We need a 16 inch (400 mm) tilting rotary table for jobbing shops that mill, drill and bore at compound angles. They already own the machine and won't wire anything up, so it's all by hand. The platen has to turn endlessly and tilt from level to upright, with a solid stop at each end, and hold any angle between. Some jobs just need a quick spin to the next face, so nobody should have to wind all the way round. We'd build about 40 a year.

It should carry 100 kg level and 50 kg upright, and once locked take 2.5 kN of cutting force at the platen's edge. No more than 150 N of hand force to turn or tilt it. Rotation should read to 20 seconds and land within ±30 seconds; tilt should read to 5 minutes. Headroom is short: the work face can't be more than 300 mm above the machine table when level, nor the platen's centre more than 290 mm when upright. Keep it under 260 kg, ready for a shop crane. It lives in coolant and chips.

It goes on tables with 18 mm T-slots at 100 mm pitch, M16 bolts. On top, customers use 14 mm T-slot clamps with M12 bolts, and centring plugs for a 40 H7 bore. We have the usual machine-tool shop: turning, milling, grinding, gear cutting, sheet metal, welding, painting and hand fitting. Foundries, forges, heat treaters, platers, plastics moulders and the standard-parts houses are all on our supplier list.

## Design

**1. What the loads come to**

I rate the table at 120 kg level and 60 kg upright, a fifth over the request. The head will weigh about 150 kg.

- Tilting: with the spindle 105 mm ahead of the tilt axis, work and head give (120 + 150) × 9.81 × 0.105 = 278 N·m. I design for 285. It is worst when level, and reverses as the head comes upright.
- Cutting, about the spindle: 2.5 kN × 0.2 m = 500 N·m.
- Cutting, about the tilt axis: the platen's far edge is 327 mm away, so 2.5 × 0.327 = 0.82 kN·m. With the weight, the locks must hold 1.1 kN·m.
- Dividing: 30 seconds at the worm wheel's 178 mm pitch radius is 0.026 mm. That governs how the wheel is fitted.

**2. Where the tilt axis goes**

The obvious layout puts the axis under the platen's centre. Upright, the centre is then at axis height, which must exceed 200 mm for the rim to clear the table. My platen, bearing and wheel put the face 118 mm above the axis, so the level face would be over 318 mm up. That breaks the 300 mm limit.

I put the axis behind the spindle instead, 152 mm up. The face is at 152 + 118 = 270 mm level, and the centre at 152 + 105 = 257 mm upright. The rim passes 57 mm above the machine table, so the rear of the base is cut down to 48 mm. The price is that the head's weight must be lifted.

**3. Raising 285 N·m by hand**

One worm stage of 72:1 would need 285 / 72 = 4 N·m before friction, and at least 8 after it. Its crank would sit on the worm's own axis, 47 mm above the table, where a 13 mm radius grip leaves less than 34 mm of arm. That is over 230 N.

So there are two stages. A four-start worm drives a 20-tooth wheel (5:1), and a single-start worm drives a bronze sector cut to 72 teeth a circle. Together they give 360:1, or one degree a turn. The crank axis rises to 80 mm, which gives room for a 42 mm arm. I allow 3.5 N·m at the crank, or 83 N.

The second worm's lead angle is 4.9°, low enough to hold the head while the locks are open. Both stages sit in grease inside the right cheek, which is 50 mm thick; the left is 38.

**4. Locking the tilt without moving it**

Each cheek has a pair of bronze jaws that an M10 screw draws together against the 100 mm trunnion. At 30 N·m the screw pulls 30 / (0.2 × 0.010) = 15 kN. A split cheek would also grip, but it would weaken the bearing that carries the head.

At level, a hardened button meets an adjustable pin 330 mm from the axis. Upright, the sector's end meets an eccentric pin, which sets the platen square.

**5. Turning and dividing**

The wheel has 120 teeth, so one handwheel turn is 3° and the 108 mm dial carries 180 one-minute lines, 1.9 mm apart. A 90:1 wheel would crowd 240 lines into the same rim. A vernier divides the minute into ten seconds.

For quick indexing the worm must leave the wheel. A slide would need gibs and a stop that repeats. I carry the worm 6 mm off centre in a 62 mm round sleeve: a quarter turn withdraws it 7.7 mm, and it clears the wheel's rim by about 1 mm. The stop that ends the swing also sets the backlash.

**6. Carrying and clamping the platen**

The platen runs on a scraped iron ring near its rim and is centred by a 100 mm spindle in a bronze bush. A roller ring would turn more freely, but clamp force would pass through the rollers. Here the two clamps press the rim almost straight down onto the ring.

Each M12 nut at 40 N·m gives 16.7 kN, of which 60% reaches the rim. Over four friction faces that is 4 × 10 kN × 0.12 × 0.19 m = 0.9 kN·m.

The platen is 54 mm thick with eight T-slots. Its underside is hollowed to save mass, with a rib left under each slot.

**7. Coolant, chips and oil**

The gears are enclosed. A felt ring seals under the platen's rim, backed by a skirt with 0.2 mm of radial gap. An oil bath would run out of reach of the worm as the head tilts, so there are six ball oilers and three grease nipples.

**8. Making forty a year**

- Base, head and platen: GJL-300 iron, cast from foam patterns that are lost in the mould. Hollows and ribs then need no draft or core boxes.
- Cheeks and handwheel: sand cast in the same iron, with draft.
- Spindle and worms: 31CrMoV9, nitrided. The worms' flanks are polished, because they slide on bronze.
- Dividing wheel: CuSn12, cut with an ordinary gear hob, which leaves point contact, then lapped with its own worm to widen it.
- Tilt sector and intermediate wheel: CuAl10, teeth milled on five axes to the form that the worm generates.
- Tilt scale, dial and verniers: C45, engraved and satin-chromed against glare. The platen's degrees are cut in its own rim.
- Bought: taper roller bearings, sintered bushes, seals, oilers, lifting eyes, keys, pins and screws.

**9. Order of assembly**

1. Build worm, shaft and bushes into the eccentric sleeve.
2. Screw spindle and wheel to the platen. Clock the wheel true to the journal before dowelling it, and grind the centre bore true to the same journal.
3. Press the bush into the head, hone it to its spindle, and slide in the worm unit. Lower the platen with the worm thrown out, then fit thrust ring and cap.
4. Add dial, handwheel, clamps and left trunnion.
5. Build the tilt gear into the right cheek. Lower the sector over its worm, then screw the right trunnion to it.
6. Lay the head in the base, slide the cheeks on, dowel and bolt them, and join the right trunnion to the head.
7. Set both stops, because the tilt scale will cover the upright one's nut. Fit scales, crank and eyes.

**10. Check against the brief**

- Work face, level: 270 mm against 300. Met.
- Centre, upright: 257 mm against 290. Met.
- Tilt from level to upright: 90° between the stops. Endless rotation: the wheel is toothed all round and nothing stops the platen. Both met. Holding any angle between rests on the tilt locks, judged under cutting force.
- Solid stops: fitted at both ends, but not met while a hard crank can overload the tilt teeth against them, as told below.
- Free spin: with the worm out, turning's 120 N·m takes 120 / 0.2 = 600 N at the rim, against 150. So a steel bar of 40 × 15 × 760 mm goes in the box, held over the outer end of a T-slot by two M12 T-bolts. Its grip is 0.85 m from the centre: 120 / 0.85 = 141 N. Upright, lifting the bar's own 3.6 kg, about 0.5 m out, would add 18 N·m and take (120 + 18) / 0.85 = 162 N, so there it goes in an upper slot and is only pulled down. But the 120 N·m is an estimate and 141 N is only 6% under the limit, so this isn't shown even where the bar has room to swing, which upright is only above the machine table: the drag of ring, felt and off-centre work is still to be worked out, and the bar lengthened to suit. Not met where a machine's column stands in its way. That stays open: either the platen gets a device that takes its weight off the ring, to turn with 150 × 0.2 = 30 N·m, or the buyer, still to be asked, settles for the handwheel there. The bar comes off before cutting.
- Mass: specified at 215 kg; the pieces as sized are estimated at 231. Both are under 260. Met, to be confirmed on the scale.
- Crane: the slings pull the eyes sideways, where plain M12 eyes, rated 340 kg for a straight pull, carry less. With only three, the centre of mass would lie just 18 mm inside their triangle. So there are four M12 swivel eyes, rated 500 kg at any pull, and the centre of mass lies near the middle of them. If two opposite eyes took it all, each would bear 231 / 2 = 116 kg. The front right sling would still press on the head, so a welded spreader frame goes in the box. Its corners stand 50 mm beyond the eyes, front and rear, and its chains lean away from the head, which must be level and locked. To be tested, frame and all.
- Work of 100 kg level and 50 kg upright: designed for 120 and 60. To be tested.
- Cutting force: the platen clamps give 0.9 kN·m against 0.5. The tilt locks are estimated at 1.15 kN·m against 1.1, which is thin; their screws can go to 49 N·m, for 1.15 × 49 / 30 = 1.9 kN·m, once the jaws are worked out for that pull. To be tested.
- Hand force: tilting is estimated at 83 N, and up to 115 N if friction is high. Turning takes 120 N·m / 120 = 1 N·m, about 3.6 with friction in worm and thrust washers, or 50 N at 73 mm. To be tested.
- Rotary reading: graduated to 10 seconds against 20, which are 0.63 mm on the dial. Met. Tilt reading: graduated to 2 minutes. On the tilt scale 5 minutes is only 0.15 mm, which lines 0.5 mm wide, like the dial's, would hide, so the lines of this scale and its vernier are 0.14 mm wide. The tilt reading is still the doubtful one. To be tested; if the eye can't part the lines, the vernier needs a magnifier, which the model lacks.
- Indexing within ±30 seconds: to be tested, always approaching from one side because of backlash.
- Table slots, clamps and centring plugs: the base has 18 mm slots for M16 bolts at 100 mm pitch, the platen 14 mm T-slots and a 40 H7 bore. Met.
- Coolant and chips: felt, gap seal and O-rings guard the gears. To be tested.

Trade-offs I accept: bush and spindle are a matched pair, as are dividing wheel and worm. The platen clamps need a socket wrench, since cheek and base leave no room for levers.

What I don't accept is the tilt teeth's risk at the stops. Cranking hard into either stop relies on two sector teeth sharing the load; one alone would yield. Those teeth hold the head while the locks are open, so the crank needs a slipping clutch, set above 115 N × 0.042 m = 4.8 N·m and below what one tooth bears. That upper limit is still to be worked out, for freshly greased worms too, since they pass on more of the crank's torque; then the clutch itself has to be designed.

The model below still lacks this clutch; I hold back its release until it has one and the free spin is settled. The loose bar and the spreader frame aren't in the model either, and the frame's sections and welds are still to be sized before it lifts anything.

design.py (build123d, millimetres) builds the pieces and their assembly, and ends with product, the parts list, where each made piece names the folder of its shop programs. Its other words: bodies: what moves as one, the first standing still; joins: how the copies of a body hold; joints: a tree, each at 0 in the pose drawn; stops: copies that meet at the end of a range; couples: gears, screws, belts and cables; followers: pushed along until they touch; order: each copy with the way it comes from, and how far; show: about six seconds of the product at work; stands: false if it is held, hung or bolted down; mounted: what a wall, door or bench holds; carries: the load of its use; yearly: how many are made in a year; spec: the ratings, loads, sizes and flows of such a product; tools: tool points with their payload; tolerances: datums, sizes and fits that matter, by piece. Part 1 of 5:

FILE: design.py
import math

from build123d import *


def lead_angle(module, worm_d, starts=1):
    return math.degrees(math.asin(module * starts / worm_d))


def pitch_radius(module, teeth, helix):
    return module * teeth / 2 / math.cos(math.radians(helix))


# ---- Axes, from the middle of the base's front edge, on the sole
PIVOT_Y, PIVOT_Z = 350, 152  # tilt axis
SPINDLE_OFFSET = 105  # spindle ahead of the tilt axis
TILT, TILT_RANGE = 75, 90
RUN = 0.04  # running play, off the shaft
SNUG = 0.02  # locating play, off the shaft
SLIP = 0.1  # play of a ring that is pushed on by hand
PRESS = 0.04  # interference, on the shaft
END_PLAY = 0.05
COARSE = {4: 0.7, 5: 0.8, 6: 1, 8: 1.25, 10: 1.5, 12: 1.75, 16: 2}
CLEAR = {5: 5.5, 6: 6.6, 8: 9, 10: 11, 12: 13.5}
CLOSE = {8: 8.5, 10: 10.5, 12: 12.5}
CAP_HEAD = {5: 8.5, 6: 10, 8: 13, 10: 16, 12: 18}
CAP_KEY = {5: 4, 6: 5, 8: 6, 10: 8, 12: 10}
COUNTERBORE = {5: 9.5, 6: 11, 8: 14, 10: 18, 12: 20}
TAP_DEPTH = {5: 11, 6: 13, 8: 17, 10: 20, 12: 22}  # blind holes
TIPPED_L, BRASS_TIP = 8, {5: (2.4, 1.2, 1.1, 3), 8: (4, 1.6, 2, 5)}  # set screws: the tip's diameter, its length out and in, the socket's depth
TICK_DEPTH, TICK_R = 0.12, 0.35  # engraved lines, shallow enough to leave blunt edges
FINE_TICK = 0.03, 0.1  # the same for the tilt scale: lines 0.14 wide, where five minutes are 0.15
EDGE_BREAK, READING_EDGE = 0.5, 0.3  # cut edges that a hand meets, and those where a scale is read
RELIEF_PITCHES, UNDERCUT_W, UNDERCUT_DEPTH, UNDERCUT_R = 1.6, 2.5, 0.6, 0.5  # DIN 76 thread reliefs, DIN 509 grinding undercuts
LEAD_IN, SEAT_EDGE = 2, 1  # mouths that a seal passes, and those of spigot seats
DRIVER_SLOT_W, DRIVER_SLOT_DEPTH = 2, 2.5
GEAR_PIN_D, CRANK_PIN_D, ARM_PIN_D, ARM_PIN_L = 5, 6, 4, 30  # ISO 8752 spring pins
DRAFT = 1  # sand castings
CAST_EDGE = 1.5  # a chamfer cast round a face that is milled, so that the cutter leaves no square edge
M12_WASHER, M12_WASHER_T, M16_WASHER, M16_WASHER_T = (24, 13), 2.5, (30, 17), 3  # ISO 7089
BUSH_FLANGE = 3  # thickness and overhang of a sintered bush's flange, ISO 2795
COVER_SEAL, SLEEVE_SEAL, CHEEK_SEAL = (31, 2.5), (58, 2.5), (200, 2.5)  # bore and cord of the O-rings
HARD_CORNER = 0.5  # inside corners of hardened pieces
WHEEL_RIM, WHEEL_ROOT = 1.3, 1.4  # a worm wheel beside its throat, and its root, in modules from the worm's pitch line
HOB_RIM, HOB_ROOT = 1.2, 1.25  # the same for a hobbed wheel
HOB_CORNER = 0.025  # how far a hobbed root's round corners have risen a fifth of the way in, in modules

# ---- Base
BASE_W, DECK_Z = 405, 120
BASE_L, SHELF_Z = 436, 48  # rear wall and the shelf behind the trough
BASE_WALL, BASE_RIB, CROSS_RIB_Y = 10, 9, 140
BASE_CORNER, BASE_EDGE, WING_BLEND = 12, 7, 16
TROUGH_R = 112
TROUGH_DRAIN_X, TROUGH_DRAIN_D = 150, 12  # lets coolant out
POCKET_R, POCKET_Z, POCKET_SLOPE, POCKET_BLEND, POCKET_SILL, POCKET_EDGE = 101, 62, 18, 32, 7, 5
LEDGE_Z = 22
POST_X, POST_Z = 196, 100  # rear posts for the cheek screws
RECESS_DEPTH, RECESS_END_R, RECESS_ROOF_R, RECESS_COVE, RECESS_EDGE = 40, 70, 64, 14, 5
FLANGE_Z = 28  # the bolt flanges are solid down to the sole
ROOM_BLEND, ROOM_LEAN, ROOM_LEAN_Z = 6, 12, (56, 86)
REAR_FLANGE_L, REAR_CORNER, REAR_EDGE = 35, 5, 3
SLOTS, SLOT_W, SLOT_PITCH, SLOT_IN = 3, 18, 100, 16  # for M16 bolts in 18 mm DIN 650 table slots
BOLT_SEAT_D, BOLT_SEAT_Z, BOLT_SEAT_H = 36, 22.5, 14
EYE_X, EYE_Z, EYE_SEAT_D, EYE_SEAT_DEPTH = 173, 88, 33, 1.5
REST_X, REST_Y, REST_D, REST_L, REST_TIP = -61, 20, 12, 34, 5
REST_LOCK_Z, REST_LOCK_L, REST_SLOT_DEPTH = 105, 20, 3.5
TENON_YS, TENON_L, TENON_H, TENON_SUNK, TENON_GRIP = (70, 380), 25, 11, 6, 4.5  # locating keys
TENON_PAD, TENON_PAD_H = (34, 54), 35
KEYWAY_L, KEYWAY_CORNER, TENON_TAP_DEPTH, BASE_TAP_DEPTH, REST_HOLE_L = 35, 4.5, 14, 24, 48
PLATE_Y, PLATE_T, PLATE_HOLE_D, PLATE_PIN_HOLE = 70, 0.8, 2.3, (2, 6)
TYPE_PLATE, TYPE_PLATE_Z = (45, 21, 40), 39.5  # length, height, pin centres
ORIGIN_PLATE, ORIGIN_PLATE_Z = (32, 11, 26), 23.5

# ---- Cheeks and trunnions; places are (y, z) from the tilt axis
CHEEK_X, RIGHT_CHEEK_T, LEFT_CHEEK_T = 222, 50, 38
CHEEK_R, CHEEK_FRONT_R, CHEEK_FRONT_ANGLE, CHEEK_EDGE = 110, 600, 135, 1.5
CHEEK_REAR_ANGLE = 7
CHEEK_SCREWS = [(-192, -116), (-164, -116), (102, -72)]
CHEEK_SCREW_SUNK = 13
CHEEK_DOWEL, DOWEL_D, DOWEL_L = (-176, -90), 10, 30
CHEEK_EYE = (114, -55)  # seat of each rear lifting eye, wide of the centre of mass and clear of the head
TOOLING_HOLE, TOOLING_HOLE_D = (79, 0), 9  # left cheek, behind the cover
BARREL_X = 207
FLANGE_R = 108
FLANGE_PLAY = 0.1  # at each cheek
FLANGE_T = CHEEK_X - BARREL_X - FLANGE_PLAY
JOURNAL_D, TRUNNION_BORE, TRUNNION_SPIGOT_D, TRUNNION_SPIGOT_L = 100, 30, 44, 6
TRUNNION_SCREW_R, TRUNNION_GRIP, TRUNNION_SCREW_L, TRUNNION_DOWEL_R = 35, 38, 60, 75
TRUNNION_DOWEL_IN = 10
OIL_RING_W, OIL_RING_DEPTH = 4, 1  # round each journal
SCALE_R, VERNIER_RING_T, SCALE_T, SCALE_GAP = 104, 12, 13.5, 0.3
SCALE_SCREW_R, VERNIER_SCREW_R, SCALE_GRIP, DISC_SPIGOT_L = 40, 80, 5.5, 4
SCALE_BORE, VERNIER_BORE, VERNIER_GRIP, VERNIER_TAP_DEPTH = 20, 140, 5, 9
CENTRE_CAP_D, CENTRE_CAP_T, CENTRE_CAP_L = 32, 3, 10
SCALE_LINES, VERNIER_LINES = (3, 4.5, 5.5), (-3, -5, -5)
SCALE_INDEX, SCALE_SPAN, VERNIER_DIVISIONS = 90, 120, 30  # the tilt is read at the top
COVER_R, COVER_T = 104, 11
COVER_SINK_D, COVER_HEAD_D, COVER_SCREW_L = 18.4, 17.92, 20  # ISO 10642 M8
TILT_COTTER_D, TILT_COTTER_Z, TILT_COTTER_ENDS, TILT_COTTER_GAP = 25, 55.5, (32, 70), 14  # the jaws grip 16 to 31 degrees off the crown, a blunt wedge
LOCK_SWING = 180  # half a turn frees each clamp
TILT_JAW_TRAVEL, SLEEVE_JAW_TRAVEL = (COARSE[d] * LOCK_SWING / 360 for d in (10, 8))
OILER_D, OILER_L, OILER_HOLE_L, OILER_SEAT_D = 8, 8, 9, 14
FLANGE_OILER_ANGLE, COLLAR_OILER_ANGLE = 229, 115

# ---- Tilt gear, inside the right cheek
GEAR_X = 244
SECTOR_M, SECTOR_TEETH, SECTOR_W, TILT_WORM_D, TILT_WORM_L = 2.5, 72, 22, 29, 50
SECTOR_SPAN, SECTOR_BORE_R, SECTOR_SCREW_R = (257.5, 367.5), 69, 77
SECTOR_SCREW_ANGLES, SECTOR_DOWEL_ANGLES, SECTOR_GRIP = (270, 315, 360), (292, 338), 6
SECTOR_LIFT = 6  # its throat passes over the worm this far above its place
SECTOR_ROOM_R, SECTOR_ROOM_SPAN, CHEEK_WEB, CHEEK_SEAL_DEPTH, SECTOR_OIL_R = (61, 97), (158, 373), 15, 1.9, 91
STOP_R, STOP_PIN_D, STOP_HEAD_D, STOP_HEAD_L, STOP_THROW = 78, 22, 28, 16, 0.5  # the eccentric upright stop
STOP_GRIP, STOP_SEAT_D, STOP_STUD_OUT, STOP_NUT_ROOM, STOP_HOLLOW_R, STOP_HOLLOW_DEPTH = 13, 32, 11.5, 36, 15, 1.5
STAGE_M, STAGE_TEETH, STAGE_STARTS, STAGE_W, STAGE_SHIFT, CRANK_WORM_D, CRANK_WORM_L = 1.75, 20, 4, 16, 0.3, 28, 26
STAGE_HUB_D, STAGE_HUB_END, STAGE_PIN_AT = 28, 22, 15
TILT_BACKLASH, STAGE_BACKLASH = 0.15, 0.2
SECTOR_HELIX, STAGE_HELIX = lead_angle(SECTOR_M, TILT_WORM_D), lead_angle(STAGE_M, CRANK_WORM_D, STAGE_STARTS)
SECTOR_R, STAGE_R = pitch_radius(SECTOR_M, SECTOR_TEETH, SECTOR_HELIX), pitch_radius(STAGE_M, STAGE_TEETH, STAGE_HELIX) + STAGE_SHIFT * STAGE_M
CHEEK_SEAL_GROOVE = (CHEEK_SEAL[0] / 2, CHEEK_SEAL[0] / 2 + CHEEK_SEAL[1] + 1, 0, CHEEK_SEAL_DEPTH)
SECTOR_MIDDLE = GEAR_X - BARREL_X - FLANGE_T
TILT_WORM_Z = PIVOT_Z - SECTOR_R - TILT_WORM_D / 2
ROLLER_BORE, ROLLER_OD, ROLLER_T, ROLLER_B, ROLLER_CW = 15, 35, 11.75, 11, 10  # 30202
ROLLER_SEAT_D, STAGE_SEAT_D = ROLLER_BORE + 0.012, ROLLER_BORE - SNUG  # m5 and f7
TILT_SHAFT_D, ROLLER_SHOULDERS = 21, (-88, 97)  # on the tilt worm, from its middle
GEAR_COVER_AT, GEAR_COVER_W, GEAR_COVER_T, GEAR_COVER_PITCH = 118, 44, 6, 33
GEAR_COVER_CORNER, GEAR_SEAT_W, GEAR_SEAL_Z, WORM_PASSAGE_D, SPACER_BORE, SPACER_T = 5, 52, -4, 29, 28, 2
GEAR_PLUG_L, GEAR_PLUG_SUNK, GEAR_DRAIN_DROP, STAGE_NIPPLE_AT = 8, 0.3, 13, (4, -13)  # drain and nipple from the worm's axis and the wheel's middle

# ---- Crank
CRANK_Y = 221
CRANK_Z = TILT_WORM_Z + STAGE_R + CRANK_WORM_D / 2
COLLAR_D, COLLAR_T, COLLAR_SCREW_R = 68, 13, 27.5
COLLAR_SPIGOT_D, COLLAR_SPIGOT_L, COLLAR_GRIP, CRANK_END_PLAY = 42, 5, 7.5, 0.15
CRANK_BUSH_D, CRANK_BUSH_L, CRANK_PILOT_D, CRANK_CORE_D, CRANK_FLANGE_T = 22, 16, 16, 20, 4
CRANK_FLANGE_END = CHEEK_X + RIGHT_CHEEK_T - COLLAR_SPIGOT_L - CRANK_END_PLAY - GEAR_X  # from the worm's middle
CRANK_SHOULDER = CHEEK_X + BUSH_FLANGE + CRANK_END_PLAY - GEAR_X  # it runs on the bush's flange
CRANK_SHAFT_D, CRANK_HEX, CRANK_HEX_X = 34, 30, (322, 366)
SOCKET_D, SOCKET_X, SOCKET_PIN_X, CRANK_PIN_ANGLE = 43, (344, 422), 414, 258
DETENT_X = 341
SOCKET_HOME = 10  # how much further the socket pushes on
HEX_CORNERS_D, SOCKET_CORNER = 33.2, 4.5
SOCKET_DEPTH, SOCKET_GROOVE = (x + SOCKET_HOME - SOCKET_X[0] for x in (CRANK_HEX_X[1], DETENT_X))
CRANK_STUB_D, CRANK_NECK_D, CRANK_BALL_D, CRANK_BALL_X = 22, 29, 48, 452
CRANK_STUB_L, ARM_SEAT_R = 30, 22
CRANK_R, CRANK_ANGLE = 42, 225  # the grip passes 25 above the sole
CRANK_ARM_D, ARM_SHANK_D, ARM_TAIL, ARM_FLAT, ARM_FLAT_L = 18, 12, 10, 6, 22

# ---- Head; its origin is on the spindle axis, level with the tilt axis, and z runs up the spindle
HEAD_UNDER, HEAD_TOP, HEAD_FRONT, HEAD_LEFT, HEAD_RIGHT = -22, 62, -252, -200, 204
HEAD_SWEEP_R, HEAD_KNEE_R, HEAD_CORNER, HEAD_UNDER_EDGE, HEAD_TOP_EDGE, TOP_BOSS_BLEND = 320, 30, 13, 11, 8, 6
BARREL_R, WAIST_R, WAIST_X, SCOOP_R, SCOOP_EDGE, BARREL_BLEND = 106, 96, 160, 169, 10, 7
RIB_RING_R, RIB_RING_H, RIB_RING_EDGE, RIB_RING_BLEND = (139, 157), 4.5, 1.5, 2.5
BOSS_R, BOSS_END, BOSS_BLEND, BOSS_EDGE = 71, -62, 18, 2
LUG_X, LUG_R, LUG_END, LUG_Z, LUG_BLEND, LUG_EDGE, LUG_T = 223, 42, -80, (-18, 60), 8, 1.5, 36
SEAT_Z, SEAT_R, SEAT_RIM_H, SEAT_WALL_H = 64, 198, 14, 40  # the platen's bearing face
CHAMBER_R, CHAMBER_FLOOR, HUB_R, HUB_TOP, HEAD_WALL = 185, -10, 68, 30, 12
CORE_ROOF, CORE_BLEND, FLOOR_RIBS, FLOOR_RIB_W, FLOOR_RIB_H = 44, 8, 4, 10, 12
RIGHT_CORE_AT, RIGHT_CORE_CORNER, TUNNEL_WALL = (70, -50), 10, 10
MOUTH_D, MOUTH_DEPTH, SKIRT_L = 367, 17, 14  # with the platen's skirt, a gap seal behind the felt
STUD_BOSS = (15, 35)  # radius and depth
BARREL_CORE = (34, 140)  # from the barrel's ends
LEFT_CORE = [(-84, -70), (-165, -70), (-176, -86, 10), (-152, -148, 200), (-84, -230, 10)]
WIPER_R, WIPER_GROOVE, WIPER_T = (190, 194), 2.6, 3
BUTTON_D, BUTTON_H, BUTTON_SHANK_D, BUTTON_SHANK_L = 13, 5, 8, 10
RETAINER_AT, RETAINER_HEAD_D, DRAIN_AT, PLUG_SEAT_D, PLUG_SEAT_DEPTH = (-55, -203), 16, (-51, -187), 19, 6
PLUG_RING_T, OIL_PLUG_RING_T, PLUG_THREAD_L, PLUG_HOLE_L = 1, 1.5, 12, 23
SUMP_X, SUMP_ANGLE, SUMP_SEAT_DEPTH = 125, 35, 2.5  # spent oil drains from the barrel's two low corners, over the rear bolt flange
COTTER_AT, COTTER_HOLE, COTTER_BOSS_R, COTTER_BOSS_TOP, COTTER_BOSS_BLEND = (137, -235.5), 22, 23, 77, 20
COTTER_D, COTTER_ENDS, COTTER_GAP = 24, (24, 47), 3
SIDE_PLUG_ANGLE, SIDE_PLUG_Z, SIDE_PLUG_SUNK = 195, -6.5, 2.5
BUSH_OIL_Y, BUSH_OIL_Z, BUSH_OIL_D, OIL_RIB_W = -40, -5, 5, 16  # oil way to the spindle, drilled along a rib
WORM_NIPPLE_AT, NIPPLE_SEAT_D = (10, -210), 12  # over the worm
OIL_WAY_D, WICK_D = 4, 3
WICK_ANGLE, WICK_OILER_Z = -10, 48  # oiler for the felt and the bearing face
POINTER_ANGLE, POINTER_R, POINTER_Z, POINTER_T, POINTER_BOSS_R, POINTER_BOSS_EDGE = 255.5, 237, 68, 9, 21, 12
POINTER_W, POINTER_NOSE_L, POINTER_NOSE_T, POINTER_LINE_L, POINTER_LINE_DEPTH, POINTER_CORNER = 20, 12, 2, 8, 0.2, 6

# ---- Platen and spindle
PLATEN_D = 400
PLATEN_T = 54
T_SLOTS, T_THROAT, T_HEAD_W, T_HEAD_H, T_FLOOR, T_STARTS = 8, 14, 24, 9, 24, (52, 85)  # DIN 650, 14 mm
RIM_GROOVE_Z, RIM_GROOVE_DEPTH, RIM_TICKS = (11, 22), 8, (7.5, 9, 10.5)
PLATEN_CORE_R, PLATEN_CORE_DEPTH, PLATEN_RIB_W, PLATEN_RIB_Z = (76, 140), 18, 16, 2
CENTRE_BORE, CENTRE_SLEEVE_D, CENTRE_SLEEVE_L, CENTRE_PRESS = 40, 56, 36, 0.06  # 40 H7 centring bore
SPINDLE_D, SPINDLE_BORE, SPINDLE_FLANGE_D, SPINDLE_FLANGE_T = 100, 54, 146, 12
SPINDLE_SPIGOT_D, SPINDLE_SPIGOT_L, SPINDLE_SCREW_R = 76, 8, 62
SPINDLE_PLAY = 0.02  # in the bush that is honed to it
BUSH_OD, BUSH_L = 110, 88
BUSH_TOP = HUB_TOP - 1
BUSH_GROOVE_W, BUSH_GROOVE_DEPTH, BUSH_GROOVE_FLANK, BUSH_CHANNEL_DEPTH = 8, 0.8, 3, 1.2
CAP_D, CAP_T, CAP_BORE, CAP_SCREW_R, CAP_GRIP, THRUST_RING_T = 133, 14, 36, 38, 6, 6
CAP_SPIGOT_L = 3
THRUST_GROOVES, THRUST_GROOVE_R, THRUST_GROOVE_DEPTH = 6, (46, 62), 0.6
SPINDLE_END = BOSS_END - END_PLAY - THRUST_RING_T
CLAMP_ANGLES, CLAMP_R, CLAMP_HEEL, SHOE_W, SHOE_H = (140, 320), 216, 34, 28, 20
SHOE_HEEL_L, SHOE_RELIEF, SHOE_CORNER, CLAMP_STUD_L, CLAMP_STUD_OUT = 9, 1, 8, 55, 36
CLAMP_SWING = 60  # plain nuts, for a socket wrench: the cheek and the base leave a lever no room

# ---- Rotary worm drive; lengths along it are the head's x
WHEEL_TEETH = 120  # the dial has three degrees to a turn
WHEEL_M, WHEEL_SHIFT, WHEEL_W, WORM_D, WORM_L, BACKLASH = 3, -0.7, 24, 38, 56, 0.1
WHEEL_HELIX = lead_angle(WHEEL_M, WORM_D)
WHEEL_R = pitch_radius(WHEEL_M, WHEEL_TEETH, WHEEL_HELIX) + WHEEL_SHIFT * WHEEL_M
WHEEL_BORE_R, WHEEL_SCREW_R, WHEEL_SEAT_R, WHEEL_REGISTER, WHEEL_GRIP = 147, 158, 168, 5, 15
THROW, THROW_ANGLE, THROW_SWING = 6, 70, 90  # the eccentric
THROW_Y, THROW_Z = THROW * math.cos(math.radians(THROW_ANGLE)), THROW * math.sin(math.radians(THROW_ANGLE))
SLEEVE_Y, SLEEVE_Z = -WHEEL_R - WORM_D / 2 - THROW_Y, 17
WHEEL_Z = SLEEVE_Z + THROW_Z
WHEEL_SEAT_Z = WHEEL_Z + WHEEL_W / 2 - SEAT_Z  # on the platen
SLEEVE_D, PILOT_D, PILOT_X, SLEEVE_THREAD, SLEEVE_PITCH, SLEEVE_NOSE_D = 62, 42, (-76, -44), 60, 2, 56
WORM_ROOM_D, WORM_ROOM_X, RELIEF_D, RELIEF_END = 48, (-36, 50), (39, 46), 74
RETAINER_GROOVE_R, RETAINER_GROOVE_W, DOG_D = 17, 14, 7.5
TUNNEL_END, WORM_ROOM_CORNER, NOTCH_R, NOTCH_W, SLEEVE_RELIEF_X = -48, 4.5, 24, 8, 219
SLEEVE_SEAL_X, MESH_STOP_X, MESH_STOP_OUT, MESH_STOP_L = 86, 104, 27.5, 30
BRIDGE_AT = -13  # what is left of the sleeve behind the worm
NOTCH_START = 180 - THROW_SWING - math.degrees(math.acos((2 * MESH_STOP_OUT - 6) / (SLEEVE_D - RUN)))
WORM_SHAFT_D, WORM_END_D, WORM_HUB_D, WORM_PIN_X, WASHER_D, WASHER_T = 20, 16, 28, 36, 34, 3
WORM_SEAT_D = WORM_END_D + 0.012  # m5
PILOT_BUSH, SHAFT_BUSH = (18, 12, 20), (26, WORM_SHAFT_D, 25)  # outside, bore and length
BUSH_SEAT_D, BUSH_SEAT_DEPTH, SHAFT_SEAL_W = 33, 2.5, 4
WORM_HUB_END = WORM_ROOM_X[1] - BUSH_FLANGE - WASHER_T
RING_D, SETTING_RING_END, THROW_RING_X, RING_END, RING_EDGE, RING_VEE, RING_BEVEL = 125, 234, 234.5, 248, 1.8, 2.5, 4
RING_KNURL, DIAL_KNURL = (0.6, 176), (0.5, 128)
KNURL_DEPTH, KNURL_FLOOR, KNURL_FLANK, KNURL_SECTORS = 2.33, 0.38, 25, 16  # depth and floor of a groove in modules
THRUST_FACE = RING_END - BUSH_SEAT_DEPTH + BUSH_FLANGE  # of the outer bush
DIAL_D, COLLAR_SEAT_D, CARRIER_LINE, CARRIER_STEP, CARRIER_END, DIAL_END = 108, 92, 252, 258, 269, 284
CARRIER_SCREW_R, CARRIER_SCREW_ANGLES, CARRIER_GRIP = 21, (190, 250, 310), 7
DIAL_HUB_X, DIAL_SEAT_D, DIAL_FLANGE_D, DIAL_PLAY = (263, 309), 40, 70, 0.2
SHAFT_THREAD_X = THRUST_FACE + WASHER_T - 1.5  # where the end play nut's thread begins
DIAL_GRIP_D, DIAL_GRIP_FOOT_D, DIAL_KNURL_X, DIAL_GRIP_END, DIAL_GRIP_EDGE = 75, 72, 291, 307, 4
DIAL_LOCK_X, DIAL_LOCK_ANGLE, DIAL_LOCK_D, DIAL_LOCK_H, DIAL_LOCK_GAP = 297, 268, 14, 7, 2
FLUTE_PITCH, FLUTE_DEPTH = 1.2, 0.3  # DIN 82 straight knurl on the thumb screws
DIAL_NECK_D, DIAL_TRACK_D, DIAL_TRACK_W = 52, 38, 8  # the lock screw bears on a sunk track
DIAL_TICKS, DIAL_INDEX, DIAL_LINES, COLLAR_DIVISIONS, COLLAR_LINES = 360 * 60 // WHEEL_TEETH, 90, (3, 4, 5), 6, (-4, -6)
HANDWHEEL_R, HANDWHEEL_RIM_D, HANDWHEEL_RIM_X, HANDWHEEL_HUB_D, HANDWHEEL_END = 73, 18, 339, (46, 58), 337
SPOKES, SPOKE_ANGLE, SPOKE_BLEND = 3, 238, 5
SPOKE_SECTIONS = [(12, 321, 28, 16), (40, 328, 22, 13), (71, 338, 18, 10)]  # radius, place along the shaft, width and thickness
GRIP_SEAT_X, GRIP_L, GRIP_PIN_D, GRIP_THREAD_L, GRIP_BOSS_R = 352, 64, 12, 12, (8, 7)
GRIP_FOOT_D, GRIP_END_D, GRIP_HEAD_D, GRIP_HEAD_L, GRIP_PLAY = 18, 20, 15, 5.5, 0.5
GRIP_NECK, GRIP_BELLY = (8.5, 14, 30), (13, 48, 40)  # radius, height and rounding
NUT_STUD_L = 15  # beyond the handwheel
KEY_B, KEY_L, KEY_SUNK, KEY_OVER, KEY_XS, RING_KEY_L = 5, 20, 3, 2.3, (286, 323), 12  # DIN 6885

UP = (Align.CENTER, Align.CENTER, Align.MIN)
DOWN = (Align.CENTER, Align.CENTER, Align.MAX)
X, Y, Z = Vector(1, 0, 0), Vector(0, 1, 0), Vector(0, 0, 1)
FLIP = Rot(180, 0, 0)


def polar(r, angle):
    return r * math.cos(math.radians(angle)), r * math.sin(math.radians(angle))


def facing(origin, z, x=None):
    """A place whose z points along z."""
    return Plane(origin, x_dir=x, z_dir=z).location


def circle_of(r, count, z=0, start=0):
    return [Pos(*polar(r, start + 360 * k / count), z) for k in range(count)]


def radial(r, angle, z):
    """A place on a round face, looking outward."""
    return Rot(0, 0, angle) * facing((r, 0, z), X, Z)


# ---- Frames of the modules
BASE = Pos(0, 0, TENON_H - TENON_SUNK)  # the locating keys reach under the sole
PIVOT = BASE * facing((0, PIVOT_Y, PIVOT_Z), -X)
HEAD = BASE * Pos(0, PIVOT_Y, PIVOT_Z) * Rot(-TILT, 0, 0) * Pos(0, -SPINDLE_OFFSET, 0)
PLATEN = HEAD * Pos(0, 0, SEAT_Z)
SLEEVE_AXIS = facing((0, SLEEVE_Y, SLEEVE_Z), X, Y)
SLEEVE = HEAD * SLEEVE_AXIS
ECCENTRIC = Pos(THROW_Y, THROW_Z)
WORM = SLEEVE * ECCENTRIC
BARREL_ENDS = [facing((side * BARREL_X, SPINDLE_OFFSET, 0), X * side, Y * side) for side in (1, -1)]
RIGHT_TRUNNION, LEFT_TRUNNION = (HEAD * end for end in BARREL_ENDS)
RIGHT_CHEEK, LEFT_CHEEK = (BASE * facing((side * CHEEK_X, PIVOT_Y, PIVOT_Z), X, Y) for side in (1, -1))
TILT_WORM = BASE * facing((GEAR_X, PIVOT_Y, TILT_WORM_Z), Y, Z)
CRANK = BASE * facing((0, CRANK_Y, CRANK_Z), X, -Z)
TILT_LOCKS = [BASE * facing((side * (CHEEK_X + t / 2), PIVOT_Y, PIVOT_Z + TILT_COTTER_Z), Y, -Z) for side, t in ((1, RIGHT_CHEEK_T), (-1, LEFT_CHEEK_T))]

# ---- Places that a hole and its fastener share; z looks out of the hole
FRONT_EYES = [facing((side * EYE_X, EYE_SEAT_DEPTH, EYE_Z), -Y, Z) for side in (-1, 1)]
CHEEK_SCREW_PLACES = [facing((side * CHEEK_X, PIVOT_Y + y, PIVOT_Z + z), X * side) for side in (1, -1) for y, z in CHEEK_SCREWS]
CHEEK_DOWEL_PLACES = [facing((side * CHEEK_X, PIVOT_Y + CHEEK_DOWEL[0], PIVOT_Z + CHEEK_DOWEL[1]), X * side) for side in (1, -1)]
CRANK_BUSH_PLACE = facing((CHEEK_X, CRANK_Y, CRANK_Z), X)
PLATE_PLACES = [facing((BASE_W / 2, PLATE_Y, z), X, Y) for z in (TYPE_PLATE_Z, ORIGIN_PLATE_Z)]
PLATE_PINS = [place * Pos(side * plate[2] / 2, 0) for place, plate in zip(PLATE_PLACES, (TYPE_PLATE, ORIGIN_PLATE)) for side in (-1, 1)]
TROUGH_DRAINS = [Pos(side * TROUGH_DRAIN_X, PIVOT_Y, PIVOT_Z - TROUGH_R) for side in (-1, 1)]
TENONS = [Pos(0, y, TENON_SUNK) * FLIP for y in TENON_YS]
REST_TOP = Pos(REST_X, REST_Y, PIVOT_Z + HEAD_UNDER - BUTTON_H)
REST_LOCK = facing((REST_X, REST_Y - REST_D / 2, REST_LOCK_Z), -Y)
BUTTON = Pos(REST_X, REST_Y - PIVOT_Y + SPINDLE_OFFSET, HEAD_UNDER) * FLIP
RETAINER, DRAIN = (Pos(*at, HEAD_UNDER + PLUG_SEAT_DEPTH) * FLIP for at in (RETAINER_AT, DRAIN_AT))
SUMPS = [Pos(side * SUMP_X, SPINDLE_OFFSET) * Rot(SUMP_ANGLE, 0, 0) * FLIP * Pos(0, 0, BARREL_R - SUMP_SEAT_DEPTH) for side in (-1, 1)]
SLEEVE_CLAMP = facing((*COTTER_AT, SLEEVE_Z), Z, Y)
MESH_STOP = Pos(MESH_STOP_X, SLEEVE_Y - MESH_STOP_OUT, SLEEVE_Z + MESH_STOP_L)
SIDE_PLUG = Pos(HEAD_LEFT + HEAD_SWEEP_R, 0) * radial(HEAD_SWEEP_R - SIDE_PLUG_SUNK, SIDE_PLUG_ANGLE, SIDE_PLUG_Z)
BUSH_OILER = facing((HEAD_RIGHT, BUSH_OIL_Y, BUSH_OIL_Z), X)
WORM_NIPPLE = Pos(*WORM_NIPPLE_AT, HEAD_TOP - SEAT_EDGE)
DOG_HOLE = facing((RETAINER_AT[1] - SLEEVE_Y, -PILOT_D / 2, 0), -Y)
WICK = Pos(*polar(sum(WIPER_R) / 2, WICK_ANGLE), SEAT_Z)
WICK_OILER = facing((HEAD_RIGHT, WICK.position.Y, WICK_OILER_Z), X)
POINTER = Rot(0, 0, POINTER_ANGLE) * Pos(POINTER_R, 0, POINTER_Z)
CLAMPS = [Rot(0, 0, angle) * Pos(CLAMP_R, 0, SEAT_Z) for angle in CLAMP_ANGLES]
TRUNNION_SCREWS = circle_of(TRUNNION_SCREW_R, 6)
TRUNNION_DOWELS = circle_of(TRUNNION_DOWEL_R, 2, start=30)
SCALE_SCREWS = circle_of(SCALE_SCREW_R, 3, start=90)
VERNIER_SCREWS = circle_of(VERNIER_SCREW_R, 3, start=-10)
SECTOR_SCREWS, SECTOR_DOWELS = ([Pos(*polar(SECTOR_SCREW_R, a)) for a in angles] for angles in (SECTOR_SCREW_ANGLES, SECTOR_DOWEL_ANGLES))
STOP_HOLLOW = Rot(0, 0, SECTOR_SPAN[0]) * Pos(STOP_R, STOP_HOLLOW_DEPTH - STOP_HOLLOW_R)
STOP_PIN = Rot(0, 0, SECTOR_SPAN[0] - TILT_RANGE) * Pos(STOP_R - STOP_THROW, STOP_HOLLOW_DEPTH - STOP_HEAD_D / 2, RIGHT_CHEEK_T)
STOP_SEAT = STOP_PIN * Pos(0, 0, -STOP_GRIP) * FLIP
GEAR_FACE = Pos(0, TILT_WORM_Z - PIVOT_Z, RIGHT_CHEEK_T)
GEAR_PLUGS = [GEAR_FACE * Pos(CRANK_Y - PIVOT_Y + STAGE_PIN_AT, 0), GEAR_FACE * Pos(0, -GEAR_DRAIN_DROP)]  # punch hole for the wheel's pin, and drain
STAGE_NIPPLE = GEAR_FACE * Pos(CRANK_Y - PIVOT_Y, 0) * Pos(*STAGE_NIPPLE_AT)
GEAR_COVER_SCREWS = GridLocations(GEAR_COVER_PITCH, GEAR_COVER_PITCH, 2, 2).locations
COLLAR_SCREWS = circle_of(COLLAR_SCREW_R, 4)[1:]
COLLAR_OILER = radial(COLLAR_D / 2, COLLAR_OILER_ANGLE + 90, COLLAR_T / 2)
DETENT = radial(CRANK_HEX / 2, 180, DETENT_X - GEAR_X)
FLANGE_OILER = radial(FLANGE_R, FLANGE_OILER_ANGLE, FLANGE_T / 2)
SECTOR_OIL = Pos(*polar(SECTOR_OIL_R, FLANGE_OILER_ANGLE), FLANGE_T)
GEAR_SEAT = RIGHT_CHEEK.inverse() * TILT_WORM * Pos(0, 0, GEAR_COVER_AT)
COLLAR_SEAT = RIGHT_CHEEK.inverse() * CRANK * Pos(0, 0, CHEEK_X + RIGHT_CHEEK_T)
ARM_SEAT = radial(ARM_SEAT_R, 0, 0)
ARM_GRIP = radial(ARM_FLAT, 0, CRANK_R - ARM_SEAT_R)
ARM_PIN = radial(0, 90, 0)
HUB_PIN = radial(CRANK_STUB_D / 2, CRANK_PIN_ANGLE - CRANK_ANGLE, SOCKET_PIN_X - CRANK_BALL_X)
SOCKET_PIN = radial(SOCKET_D / 2, CRANK_PIN_ANGLE, SOCKET_PIN_X - SOCKET_X[0])
STAGE_PIN = radial(STAGE_HUB_D / 2, 90, STAGE_PIN_AT)
WORM_PIN = radial(WORM_HUB_D / 2, 0, WORM_PIN_X)
BUSH_OIL = radial(BUSH_OD / 2 + PRESS, 270, BUSH_OIL_Z - BUSH_TOP)  # uppermost when the head is tilted
SPINDLE_SCREWS = circle_of(SPINDLE_SCREW_R, 6, start=15)
WHEEL_SCREWS = circle_of(WHEEL_SCREW_R, 6, start=15)
WHEEL_DOWELS = circle_of(WHEEL_SCREW_R, 2, start=45)
CAP_SCREWS = circle_of(CAP_SCREW_R, 4)
CARRIER_SCREWS = [Pos(*polar(CARRIER_SCREW_R, a), RING_END) for a in CARRIER_SCREW_ANGLES]
SHAFT_KEYS = [radial(WORM_END_D / 2 - KEY_SUNK, 0, x) for x in KEY_XS]
BUSH_SEAT = ECCENTRIC * Pos(0, 0, RING_END)
RING_KEY = radial(SLEEVE_NOSE_D / 2 - KEY_SUNK, 0, (SETTING_RING_END + RING_END) / 2 + 0.5)
SETTING_LOCK = radial(SLEEVE_THREAD / 2 + TIPPED_L, 40, (LUG_X + SETTING_RING_END) / 2)
COLLAR_LOCK = radial((COLLAR_SEAT_D - SLIP) / 2 + TIPPED_L, 20, (CARRIER_STEP + CARRIER_END) / 2)
DIAL_LOCK = radial(DIAL_GRIP_D / 2 + DIAL_LOCK_GAP, DIAL_LOCK_ANGLE, DIAL_LOCK_X)
GRIP = Pos(*polar(HANDWHEEL_R, SPOKE_ANGLE), GRIP_SEAT_X)


# ---- Features
def turn(*corners, mode=Mode.ADD):
    """Revolves a section of (radius, z) or (radius, z, corner radius) about z."""
    revolve(Plane.XZ * outline(*corners), Axis.Z, mode=mode)


def outline(*corners):
    """A face through (u, v) or (u, v, corner radius)."""
    with BuildSketch(mode=Mode.PRIVATE) as sketch:
        with BuildLine():
            Polyline([c[:2] for c in corners], close=True)
        make_face()
        for c in corners:
            if len(c) == 3:
                fillet(sketch.vertices().sort_by_distance((*c[:2], 0))[0], c[2])
    return sketch.sketch


def ring(outer, inner, z0, z1, edge=0.5):
    """A turned ring or, with no bore, a rod; its outer edges are broken."""
    r = outer / 2
    turn((inner / 2, z0), (r - edge, z0), (r, z0 + edge), (r, z1 - edge), (r - edge, z1), (inner / 2, z1))


def bore_through(d, z0, z1, edge=0.5):
    """A bore along z with both mouths broken."""
    r = d / 2
    turn((0, z0), (r + edge, z0), (r, z0 + edge), (r, z1 - edge), (r + edge, z1), (0, z1), mode=Mode.SUBTRACT)


def groove(r0, r1, z0, z1):
    turn((r0, z0), (r1, z0), (r1, z1), (r0, z1), mode=Mode.SUBTRACT)


def seal_groove(seal, z):
    """An O-ring's groove in a spigot."""
    r, cord = seal[0] / 2, seal[1]
    groove(r, r + cord, z - (cord + 1) / 2, z + (cord + 1) / 2)


def undercut(d, shoulder, side):
    """Run-out for the grinding wheel, on that side of a shoulder."""
    floor, over, ramp = d / 2 - UNDERCUT_DEPTH, d / 2 + UNDERCUT_DEPTH, UNDERCUT_DEPTH / math.tan(math.radians(20))
    turn((over, shoulder), (floor, shoulder, UNDERCUT_R), (floor, shoulder + side * (UNDERCUT_W - ramp)), (over, shoulder + side * (UNDERCUT_W + ramp)), mode=Mode.SUBTRACT)


def driver_slot(z):
    """Across the end face at z."""
    with Locations((0, 0, z)):
        Box(20 * DRIVER_SLOT_W, DRIVER_SLOT_W, 2 * DRIVER_SLOT_DEPTH, mode=Mode.SUBTRACT)


def stud(d, shoulder, tip):
    """A threaded end, relieved at its shoulder and chamfered at its tip."""
    step = math.copysign(COARSE[d], tip - shoulder)
    root, relief = d / 2 - 0.8 * COARSE[d], shoulder + RELIEF_PITCHES * step
    turn((0, shoulder), (root, shoulder), (root, relief), (d / 2, relief + 0.8 * step), (d / 2, tip - 0.8 * step), (root, tip), (0, tip))


def drill(places, d, depth, above=0):
    """Holes that run down the z of each place, from above over it."""
    with Locations(*[place * Pos(0, 0, above) for place in places]):
        Cylinder(d / 2, depth + above, align=DOWN, mode=Mode.SUBTRACT)


def core_size(d, pitch=None):
    return round(d - (pitch or COARSE[d]), 1)


def tap(places, d, depth=None):
    """Blind tapped holes; the core hole runs three pitches on."""
    depth = depth or TAP_DEPTH[d]
    drill(places, d, depth)
    drill(places, core_size(d), depth + 3 * COARSE[d])


def pointed_tap(places, d):
    """The same in a hardened piece, where the tap's lead and the drill's point leave no sharp corner."""
    depth, core = TAP_DEPTH[d], core_size(d) / 2
    floor = -depth - 3 * COARSE[d]
    with BuildPart(mode=Mode.PRIVATE) as hole:
        turn((0, 0), (d / 2, 0), (d / 2, -depth), (core, -depth - COARSE[d]), (core, floor), (0, floor - core * math.tan(math.radians(20))))
    add([place * hole.part for place in places], mode=Mode.SUBTRACT)


def counterbore(places, d, grip, head_room):
    """Holes for cap screws through a piece whose joint face is at each place."""
    drill(places, CLEAR[d], 0, grip)
    drill([place * Pos(0, 0, grip) for place in places], COUNTERBORE[d], 0, head_room)


def lead_in(place, d, length=LEAD_IN, angle=30):
    """A chamfer at a bore's mouth."""
    with Locations(place):
        Cone(d / 2, d / 2 + length * math.tan(math.radians(angle)), length, align=DOWN, mode=Mode.SUBTRACT)


def oiler_hole(place, way_d, way_length):
    """The reamed seat of a DIN 3410 ball oiler, with the drill's point, and the oil way behind it."""
    drill([place], OILER_D, OILER_HOLE_L)
    with Locations(place * Pos(0, 0, -OILER_HOLE_L)):
        Cone(0, OILER_D / 2 - 0.1, 0.3 * (OILER_D - 0.2), align=DOWN, mode=Mode.SUBTRACT)
    drill([place], way_d, way_length)


def lifted(places, z, turned=Location()):
    return [place * Pos(0, 0, z) * turned for place in places]


def engrave(r, z, ticks, depth=TICK_DEPTH, tick_r=TICK_R):
    """Round-bottomed lines along a rim of radius r, from its edge at z: (angle, length) each."""
    with BuildSketch(Plane.XY.offset(z), mode=Mode.PRIVATE) as cutter:
        with Locations((r + tick_r - depth, 0)):
            Circle(tick_r)
    lines = {length: extrude(cutter.sketch, length, Z, mode=Mode.PRIVATE) for length in {length for _, length in ticks}}
    add([Rot(0, 0, angle) * lines[length] for angle, length in ticks], mode=Mode.SUBTRACT)


def graduation(count, step, start, lengths):
    """Ticks with each fifth and tenth longer."""
    return [(start + k * step, lengths[(k % 5 == 0) + (k % 10 == 0)]) for k in range(count)]


def keyway(place, length):
    """The floor of a key's seat in a shaft."""
    with BuildSketch(place, mode=Mode.PRIVATE) as floor:
        SlotOverall(length, KEY_B)
    return floor.sketch


def hub_keyway(bore, z0, z1):
    with Locations((0, 0, z0)):
        Box(bore / 2 + KEY_OVER, KEY_B, z1 - z0, align=(Align.MIN, Align.CENTER, Align.MIN), mode=Mode.SUBTRACT)


def fan(r0, r1, a0, a1):
    """The face between two radii and two angles."""
    with BuildSketch(mode=Mode.PRIVATE) as sketch:
        with BuildLine():
            inner, outer = CenterArc((0, 0), r0, a0, a1 - a0), CenterArc((0, 0), r1, a0, a1 - a0)
            Line(inner @ 0, outer @ 0)
            Line(inner @ 1, outer @ 1)
        make_face()
    return sketch.sketch


def flat_at(body, at):
    return body.faces().filter_by(GeomType.PLANE).sort_by_distance(at)[0]


def rim_face(blank):
    return blank.faces().filter_by(GeomType.CYLINDER).sort_by(SortBy.RADIUS)[-1]


def rim_middle(blank):
    return rim_face(blank).center().Z


def knurl_helix(d, module, teeth):
    return math.degrees(math.acos(module * teeth / (d - 2 * module)))


def knurled_ring(blank, d, module, teeth):
    """A ring with crossed vee grooves, and a point on +x in the middle of its rim."""
    box, depth, over, helix = blank.bounding_box(), KNURL_DEPTH * module, module / 5, knurl_helix(d, module, teeth)
    floor = KNURL_FLOOR * module / 2
    mouth = floor + (depth + over) * math.tan(math.radians(KNURL_FLANK))
    beside = math.ceil(box.size.Z / 2 * math.sin(math.radians(helix)) / (math.pi * module))  # grooves that run in from the next sector
    fall = rim_face(blank).bounding_box().size.Z / 2 * math.sin(math.radians(helix)) * math.tan(math.radians(helix)) / d  # as the rim curves away
    with BuildPart(mode=Mode.PRIVATE) as vee:
        for side in (-1, 1):
            extrude(Plane.YZ * outline((-floor, -depth), (floor, -depth), (mouth, over), (-mouth, over)), 0.75 * box.size.Z, (side, 0, -fall))
    with BuildPart(mode=Mode.PRIVATE) as sector:
        add(blank)
        extrude(Pos(0, 0, box.min.Z) * fan(1, d, 0, 360 / KNURL_SECTORS), box.size.Z, Z, mode=Mode.INTERSECT)
        places = [radial(d / 2, 360 * (k + 0.5) / teeth, rim_middle(blank)) for k in range(-beside, teeth // KNURL_SECTORS + beside)]
        for hand in (-1, 1):
            add([place * Rot(0, 0, hand * helix) * vee.part for place in places], mode=Mode.SUBTRACT)
    with PolarLocations(0, KNURL_SECTORS):
        add(sector.part)


def knurled_head(d, height, edge):
    """A thumb screw's head, with a rolled straight knurl."""
    ring(d, 0, 0, height, edge)
    with PolarLocations(d / 2, round(math.pi * d / FLUTE_PITCH)):
        Box(FLUTE_DEPTH * 2**0.5, FLUTE_DEPTH * 2**0.5, height, rotation=(0, 0, 45), align=UP, mode=Mode.SUBTRACT)


def worm_lead(module, d, starts=1):
    return math.pi * d * math.tan(math.radians(lead_angle(module, d, starts)))


def worm_blank(module, d, length):
    """Its ends are bevelled to below the root, which trims the thread's feather edges."""
    tip, foot, end = d / 2 + module - 0.1, d / 2 - 1.4 * module, length / 2
    with BuildPart(mode=Mode.PRIVATE) as blank:
        turn((0, -end), (foot, -end), (tip, 1.4 * module - end), (tip, end - 1.4 * module), (foot, end), (0, end))
    return blank.part


def worm_thread(module, d, length, starts=1):
    """A right-handed worm about z, with a groove on +x at its middle."""
    lead, slope = worm_lead(module, d, starts), math.tan(math.radians(20))
    root, out = -1.25 * module, 1.2 * module
    with BuildPart(mode=Mode.PRIVATE) as groove:
        with BuildLine():
            Helix(lead, lead, d / 2)
        with BuildSketch(Plane.XZ):
            Polygon(*[(d / 2 + h, side * (lead / starts / 4 + h * slope)) for h, side in ((root, -1), (out, -1), (out, 1), (root, 1))], align=None)
        sweep(is_frenet=True)
    with BuildPart(mode=Mode.PRIVATE) as worm:
        add(worm_blank(module, d, length), rotation=(0, 0, 40))
        turns = math.ceil((length / 2 + 1.5 * module) / lead)
        for start in range(starts):
            for k in range(-turns, turns):
                add(groove.part.moved(Location((0, 0, k * lead), (0, 0, 360 * start / starts))), mode=Mode.SUBTRACT)
    return worm.part


def throat(module, r, worm_d, z=0):
    """Hollows a wheel's rim round its worm, whose pitch line lies at radius r and height z."""
    with Locations((0, 0, z)):
        Torus(r + worm_d / 2, worm_d / 2 - module, mode=Mode.SUBTRACT)

def wheel_teeth(module, teeth, width, r, worm_d, backlash, starts=1, z=0, span=(0, 360), hobbed=False):
    """Cuts the gaps that the worm generates, so that the two touch along lines; a tooth stands on +x.

    Hobbed gaps keep their middle section right across the face, and get their lines of contact by lapping."""
    lead, slope = worm_lead(module, worm_d, starts), math.tan(math.radians(20))
    centres, pitch, twist, out_r = r + worm_d / 2, lead / starts, lead / math.tau, r + (WHEEL_RIM + 0.5) * module
    rolling_r = teeth * pitch / math.tau

    def sunk(depth, level):
        return centres - math.sqrt((worm_d / 2 + depth * module) ** 2 - level**2)

    def lean(x, level, side):
        """At each level the worm's section is a rack; this is the slope of its flank."""
        worm_r = math.hypot(centres - x, level)
        return slope * (centres - x) / worm_r + side * twist * level / worm_r**2

    def touch(x, level, side):
        along = side * (pitch / 4 + backlash / 2 - (math.hypot(centres - x, level) - worm_d / 2) * slope) + twist * math.atan2(level, centres - x)
        y = side * (rolling_r - x) / lean(x, level, side)
        return Vector(x, y).rotate(Axis.Z, math.degrees((along - y) / rolling_r))

    def flank(level, side):
        foot, tip_lean = sunk(WHEEL_ROOT - 0.05, level), lean(out_r - module, level, side)
        top = (rolling_r + tip_lean * math.sqrt((1 + tip_lean**2) * out_r**2 - rolling_r**2)) / (1 + tip_lean**2)
        return Edge.make_spline([touch(foot + (top - foot) * k / 3, level, side) for k in range(4)], parameters=[0, 1, 2, 3])

    def gap_section(level):
        left, right = flank(level, -1), flank(level, 1)
        across = [(left @ 0 + (right @ 0 - left @ 0) * share).normalized() for share in (0.2, 0.5, 0.8)]
        with BuildSketch(mode=Mode.PRIVATE) as sketch:
            with BuildLine():
                add([left, right])
                Line(left @ 1, right @ 1)
                if hobbed:
                    Spline(left @ 0, *[out * sunk(HOB_ROOT - rise, 0) for out, rise in zip(across, (HOB_CORNER, 0, HOB_CORNER))], right @ 0)
                else:
                    ThreePointArc(left @ 0, across[1] * sunk(WHEEL_ROOT, level), right @ 0)
            make_face()
        return Pos(0, 0, z + level) * sketch.face()

    with BuildPart(mode=Mode.PRIVATE) as gap:
        end = (width + 1) / 2
        if hobbed:
            loft([Rot(0, 0, math.degrees(2 * twist * level / worm_d / rolling_r)) * Pos(0, 0, level) * gap_section(0) for level in (-end, end)])
        else:
            loft([gap_section(k * end / 3) for k in range(-3, 4)])
    angles = [360 * (k + 0.5) / teeth for k in range(2 * teeth)]
    with Locations(*[Rot(0, 0, a) for a in angles if span[0] <= a <= span[1]]):
        add(gap.part, mode=Mode.SUBTRACT)


# ---- Base
def cheek_outline():
    """The cheeks' side view about the tilt axis, carried down to the sole."""
    centre = polar(CHEEK_R - CHEEK_FRONT_R, CHEEK_FRONT_ANGLE)
    toe = (centre[0] - math.sqrt(CHEEK_FRONT_R**2 - (PIVOT_Z + centre[1]) ** 2), -PIVOT_Z)
    brow, nape = polar(CHEEK_R, CHEEK_FRONT_ANGLE), polar(CHEEK_R, CHEEK_REAR_ANGLE)
    heel = (nape[0] + (nape[1] + PIVOT_Z) * math.tan(math.radians(CHEEK_REAR_ANGLE)), -PIVOT_Z)
    with BuildSketch(mode=Mode.PRIVATE) as side:
        with BuildLine():
            RadiusArc(toe, brow, CHEEK_FRONT_R)
            ThreePointArc(brow, (0, CHEEK_R), nape)
            Polyline(nape, heel, toe)
        make_face()
    return side.sketch


def bolt_recess():
    """The hollow over the front bolt flange: a coved back that swings out at both ends."""
    mouth = RECESS_END_R - RECESS_DEPTH
    with BuildSketch(mode=Mode.PRIVATE) as section:
        with BuildLine():
            cove = JernArc((RECESS_END_R - RECESS_COVE, FLANGE_Z), (1, 0), RECESS_COVE, 90)
            roof = JernArc(cove @ 1, (0, 1), RECESS_ROOF_R, 75)
            Polyline(roof @ 1, (0, (roof @ 1).Y), (0, FLANGE_Z), cove @ 0)
        make_face()
    with BuildPart(mode=Mode.PRIVATE) as recess:
        ends = [Pos(side * SLOT_PITCH, -mouth) * (Plane.YZ * section.sketch) for side in (-1, 1)]
        extrude(ends[0], 2 * SLOT_PITCH, X)
        for side, end in zip((-1, 1), ends):
            revolve(end, Axis((side * SLOT_PITCH, -mouth, 0), -Z * side), 90)
    return recess.part


def spindle_pocket(wall=0):
    """The bowl in the deck that takes the spindle boss; with a wall, its underside."""
    slope, floor = math.tan(math.radians(POCKET_SLOPE)), POCKET_Z - wall
    low, high = (POCKET_R + wall * math.hypot(1, slope) + (z - DECK_Z) * slope for z in (floor, PIVOT_Z))
    with BuildPart(mode=Mode.PRIVATE) as bowl:
        turn((0, floor), (low, floor, POCKET_BLEND + wall), (high, PIVOT_Z), (0, PIVOT_Z))
    return Location((0, PIVOT_Y - SPINDLE_OFFSET, 0), 90) * bowl.part


def base_rooms():
    """The cells between the ribs, open to the sole."""
    front, rear = RECESS_DEPTH + BASE_WALL, BASE_L - REAR_FLANGE_L - BASE_WALL
    under, roof, rib = -BASE_WALL, DECK_Z - BASE_WALL, BASE_RIB / 2
    with BuildPart(mode=Mode.PRIVATE) as rooms:
        with BuildSketch(Plane.YZ.offset(rib)):
            Polygon((front, under), (rear, under), (rear, roof), (front - ROOM_LEAN, roof), (front - ROOM_LEAN, ROOM_LEAN_Z[1]), (front, ROOM_LEAN_Z[0]), align=None)
            with Locations((CROSS_RIB_Y, 0)):
                Rectangle(BASE_RIB, 2 * DECK_Z, mode=Mode.SUBTRACT)
            with Locations((PIVOT_Y, PIVOT_Z)):
                Circle(TROUGH_R + BASE_WALL, mode=Mode.SUBTRACT)
        extrude(amount=BASE_W / 2 - BASE_WALL - rib)
        fillet(rooms.edges(), ROOM_BLEND)
        mirror(about=Plane.YZ)
        add(spindle_pocket(BASE_WALL), mode=Mode.SUBTRACT)
        with BuildSketch(Plane.XY.offset(under)):  # pads for the locating keys
            with Locations(*[(0, y) for y in TENON_YS]):
                RectangleRounded(*TENON_PAD, ROOM_BLEND)
        extrude(amount=TENON_PAD_H - under, mode=Mode.SUBTRACT)
    return rooms.part
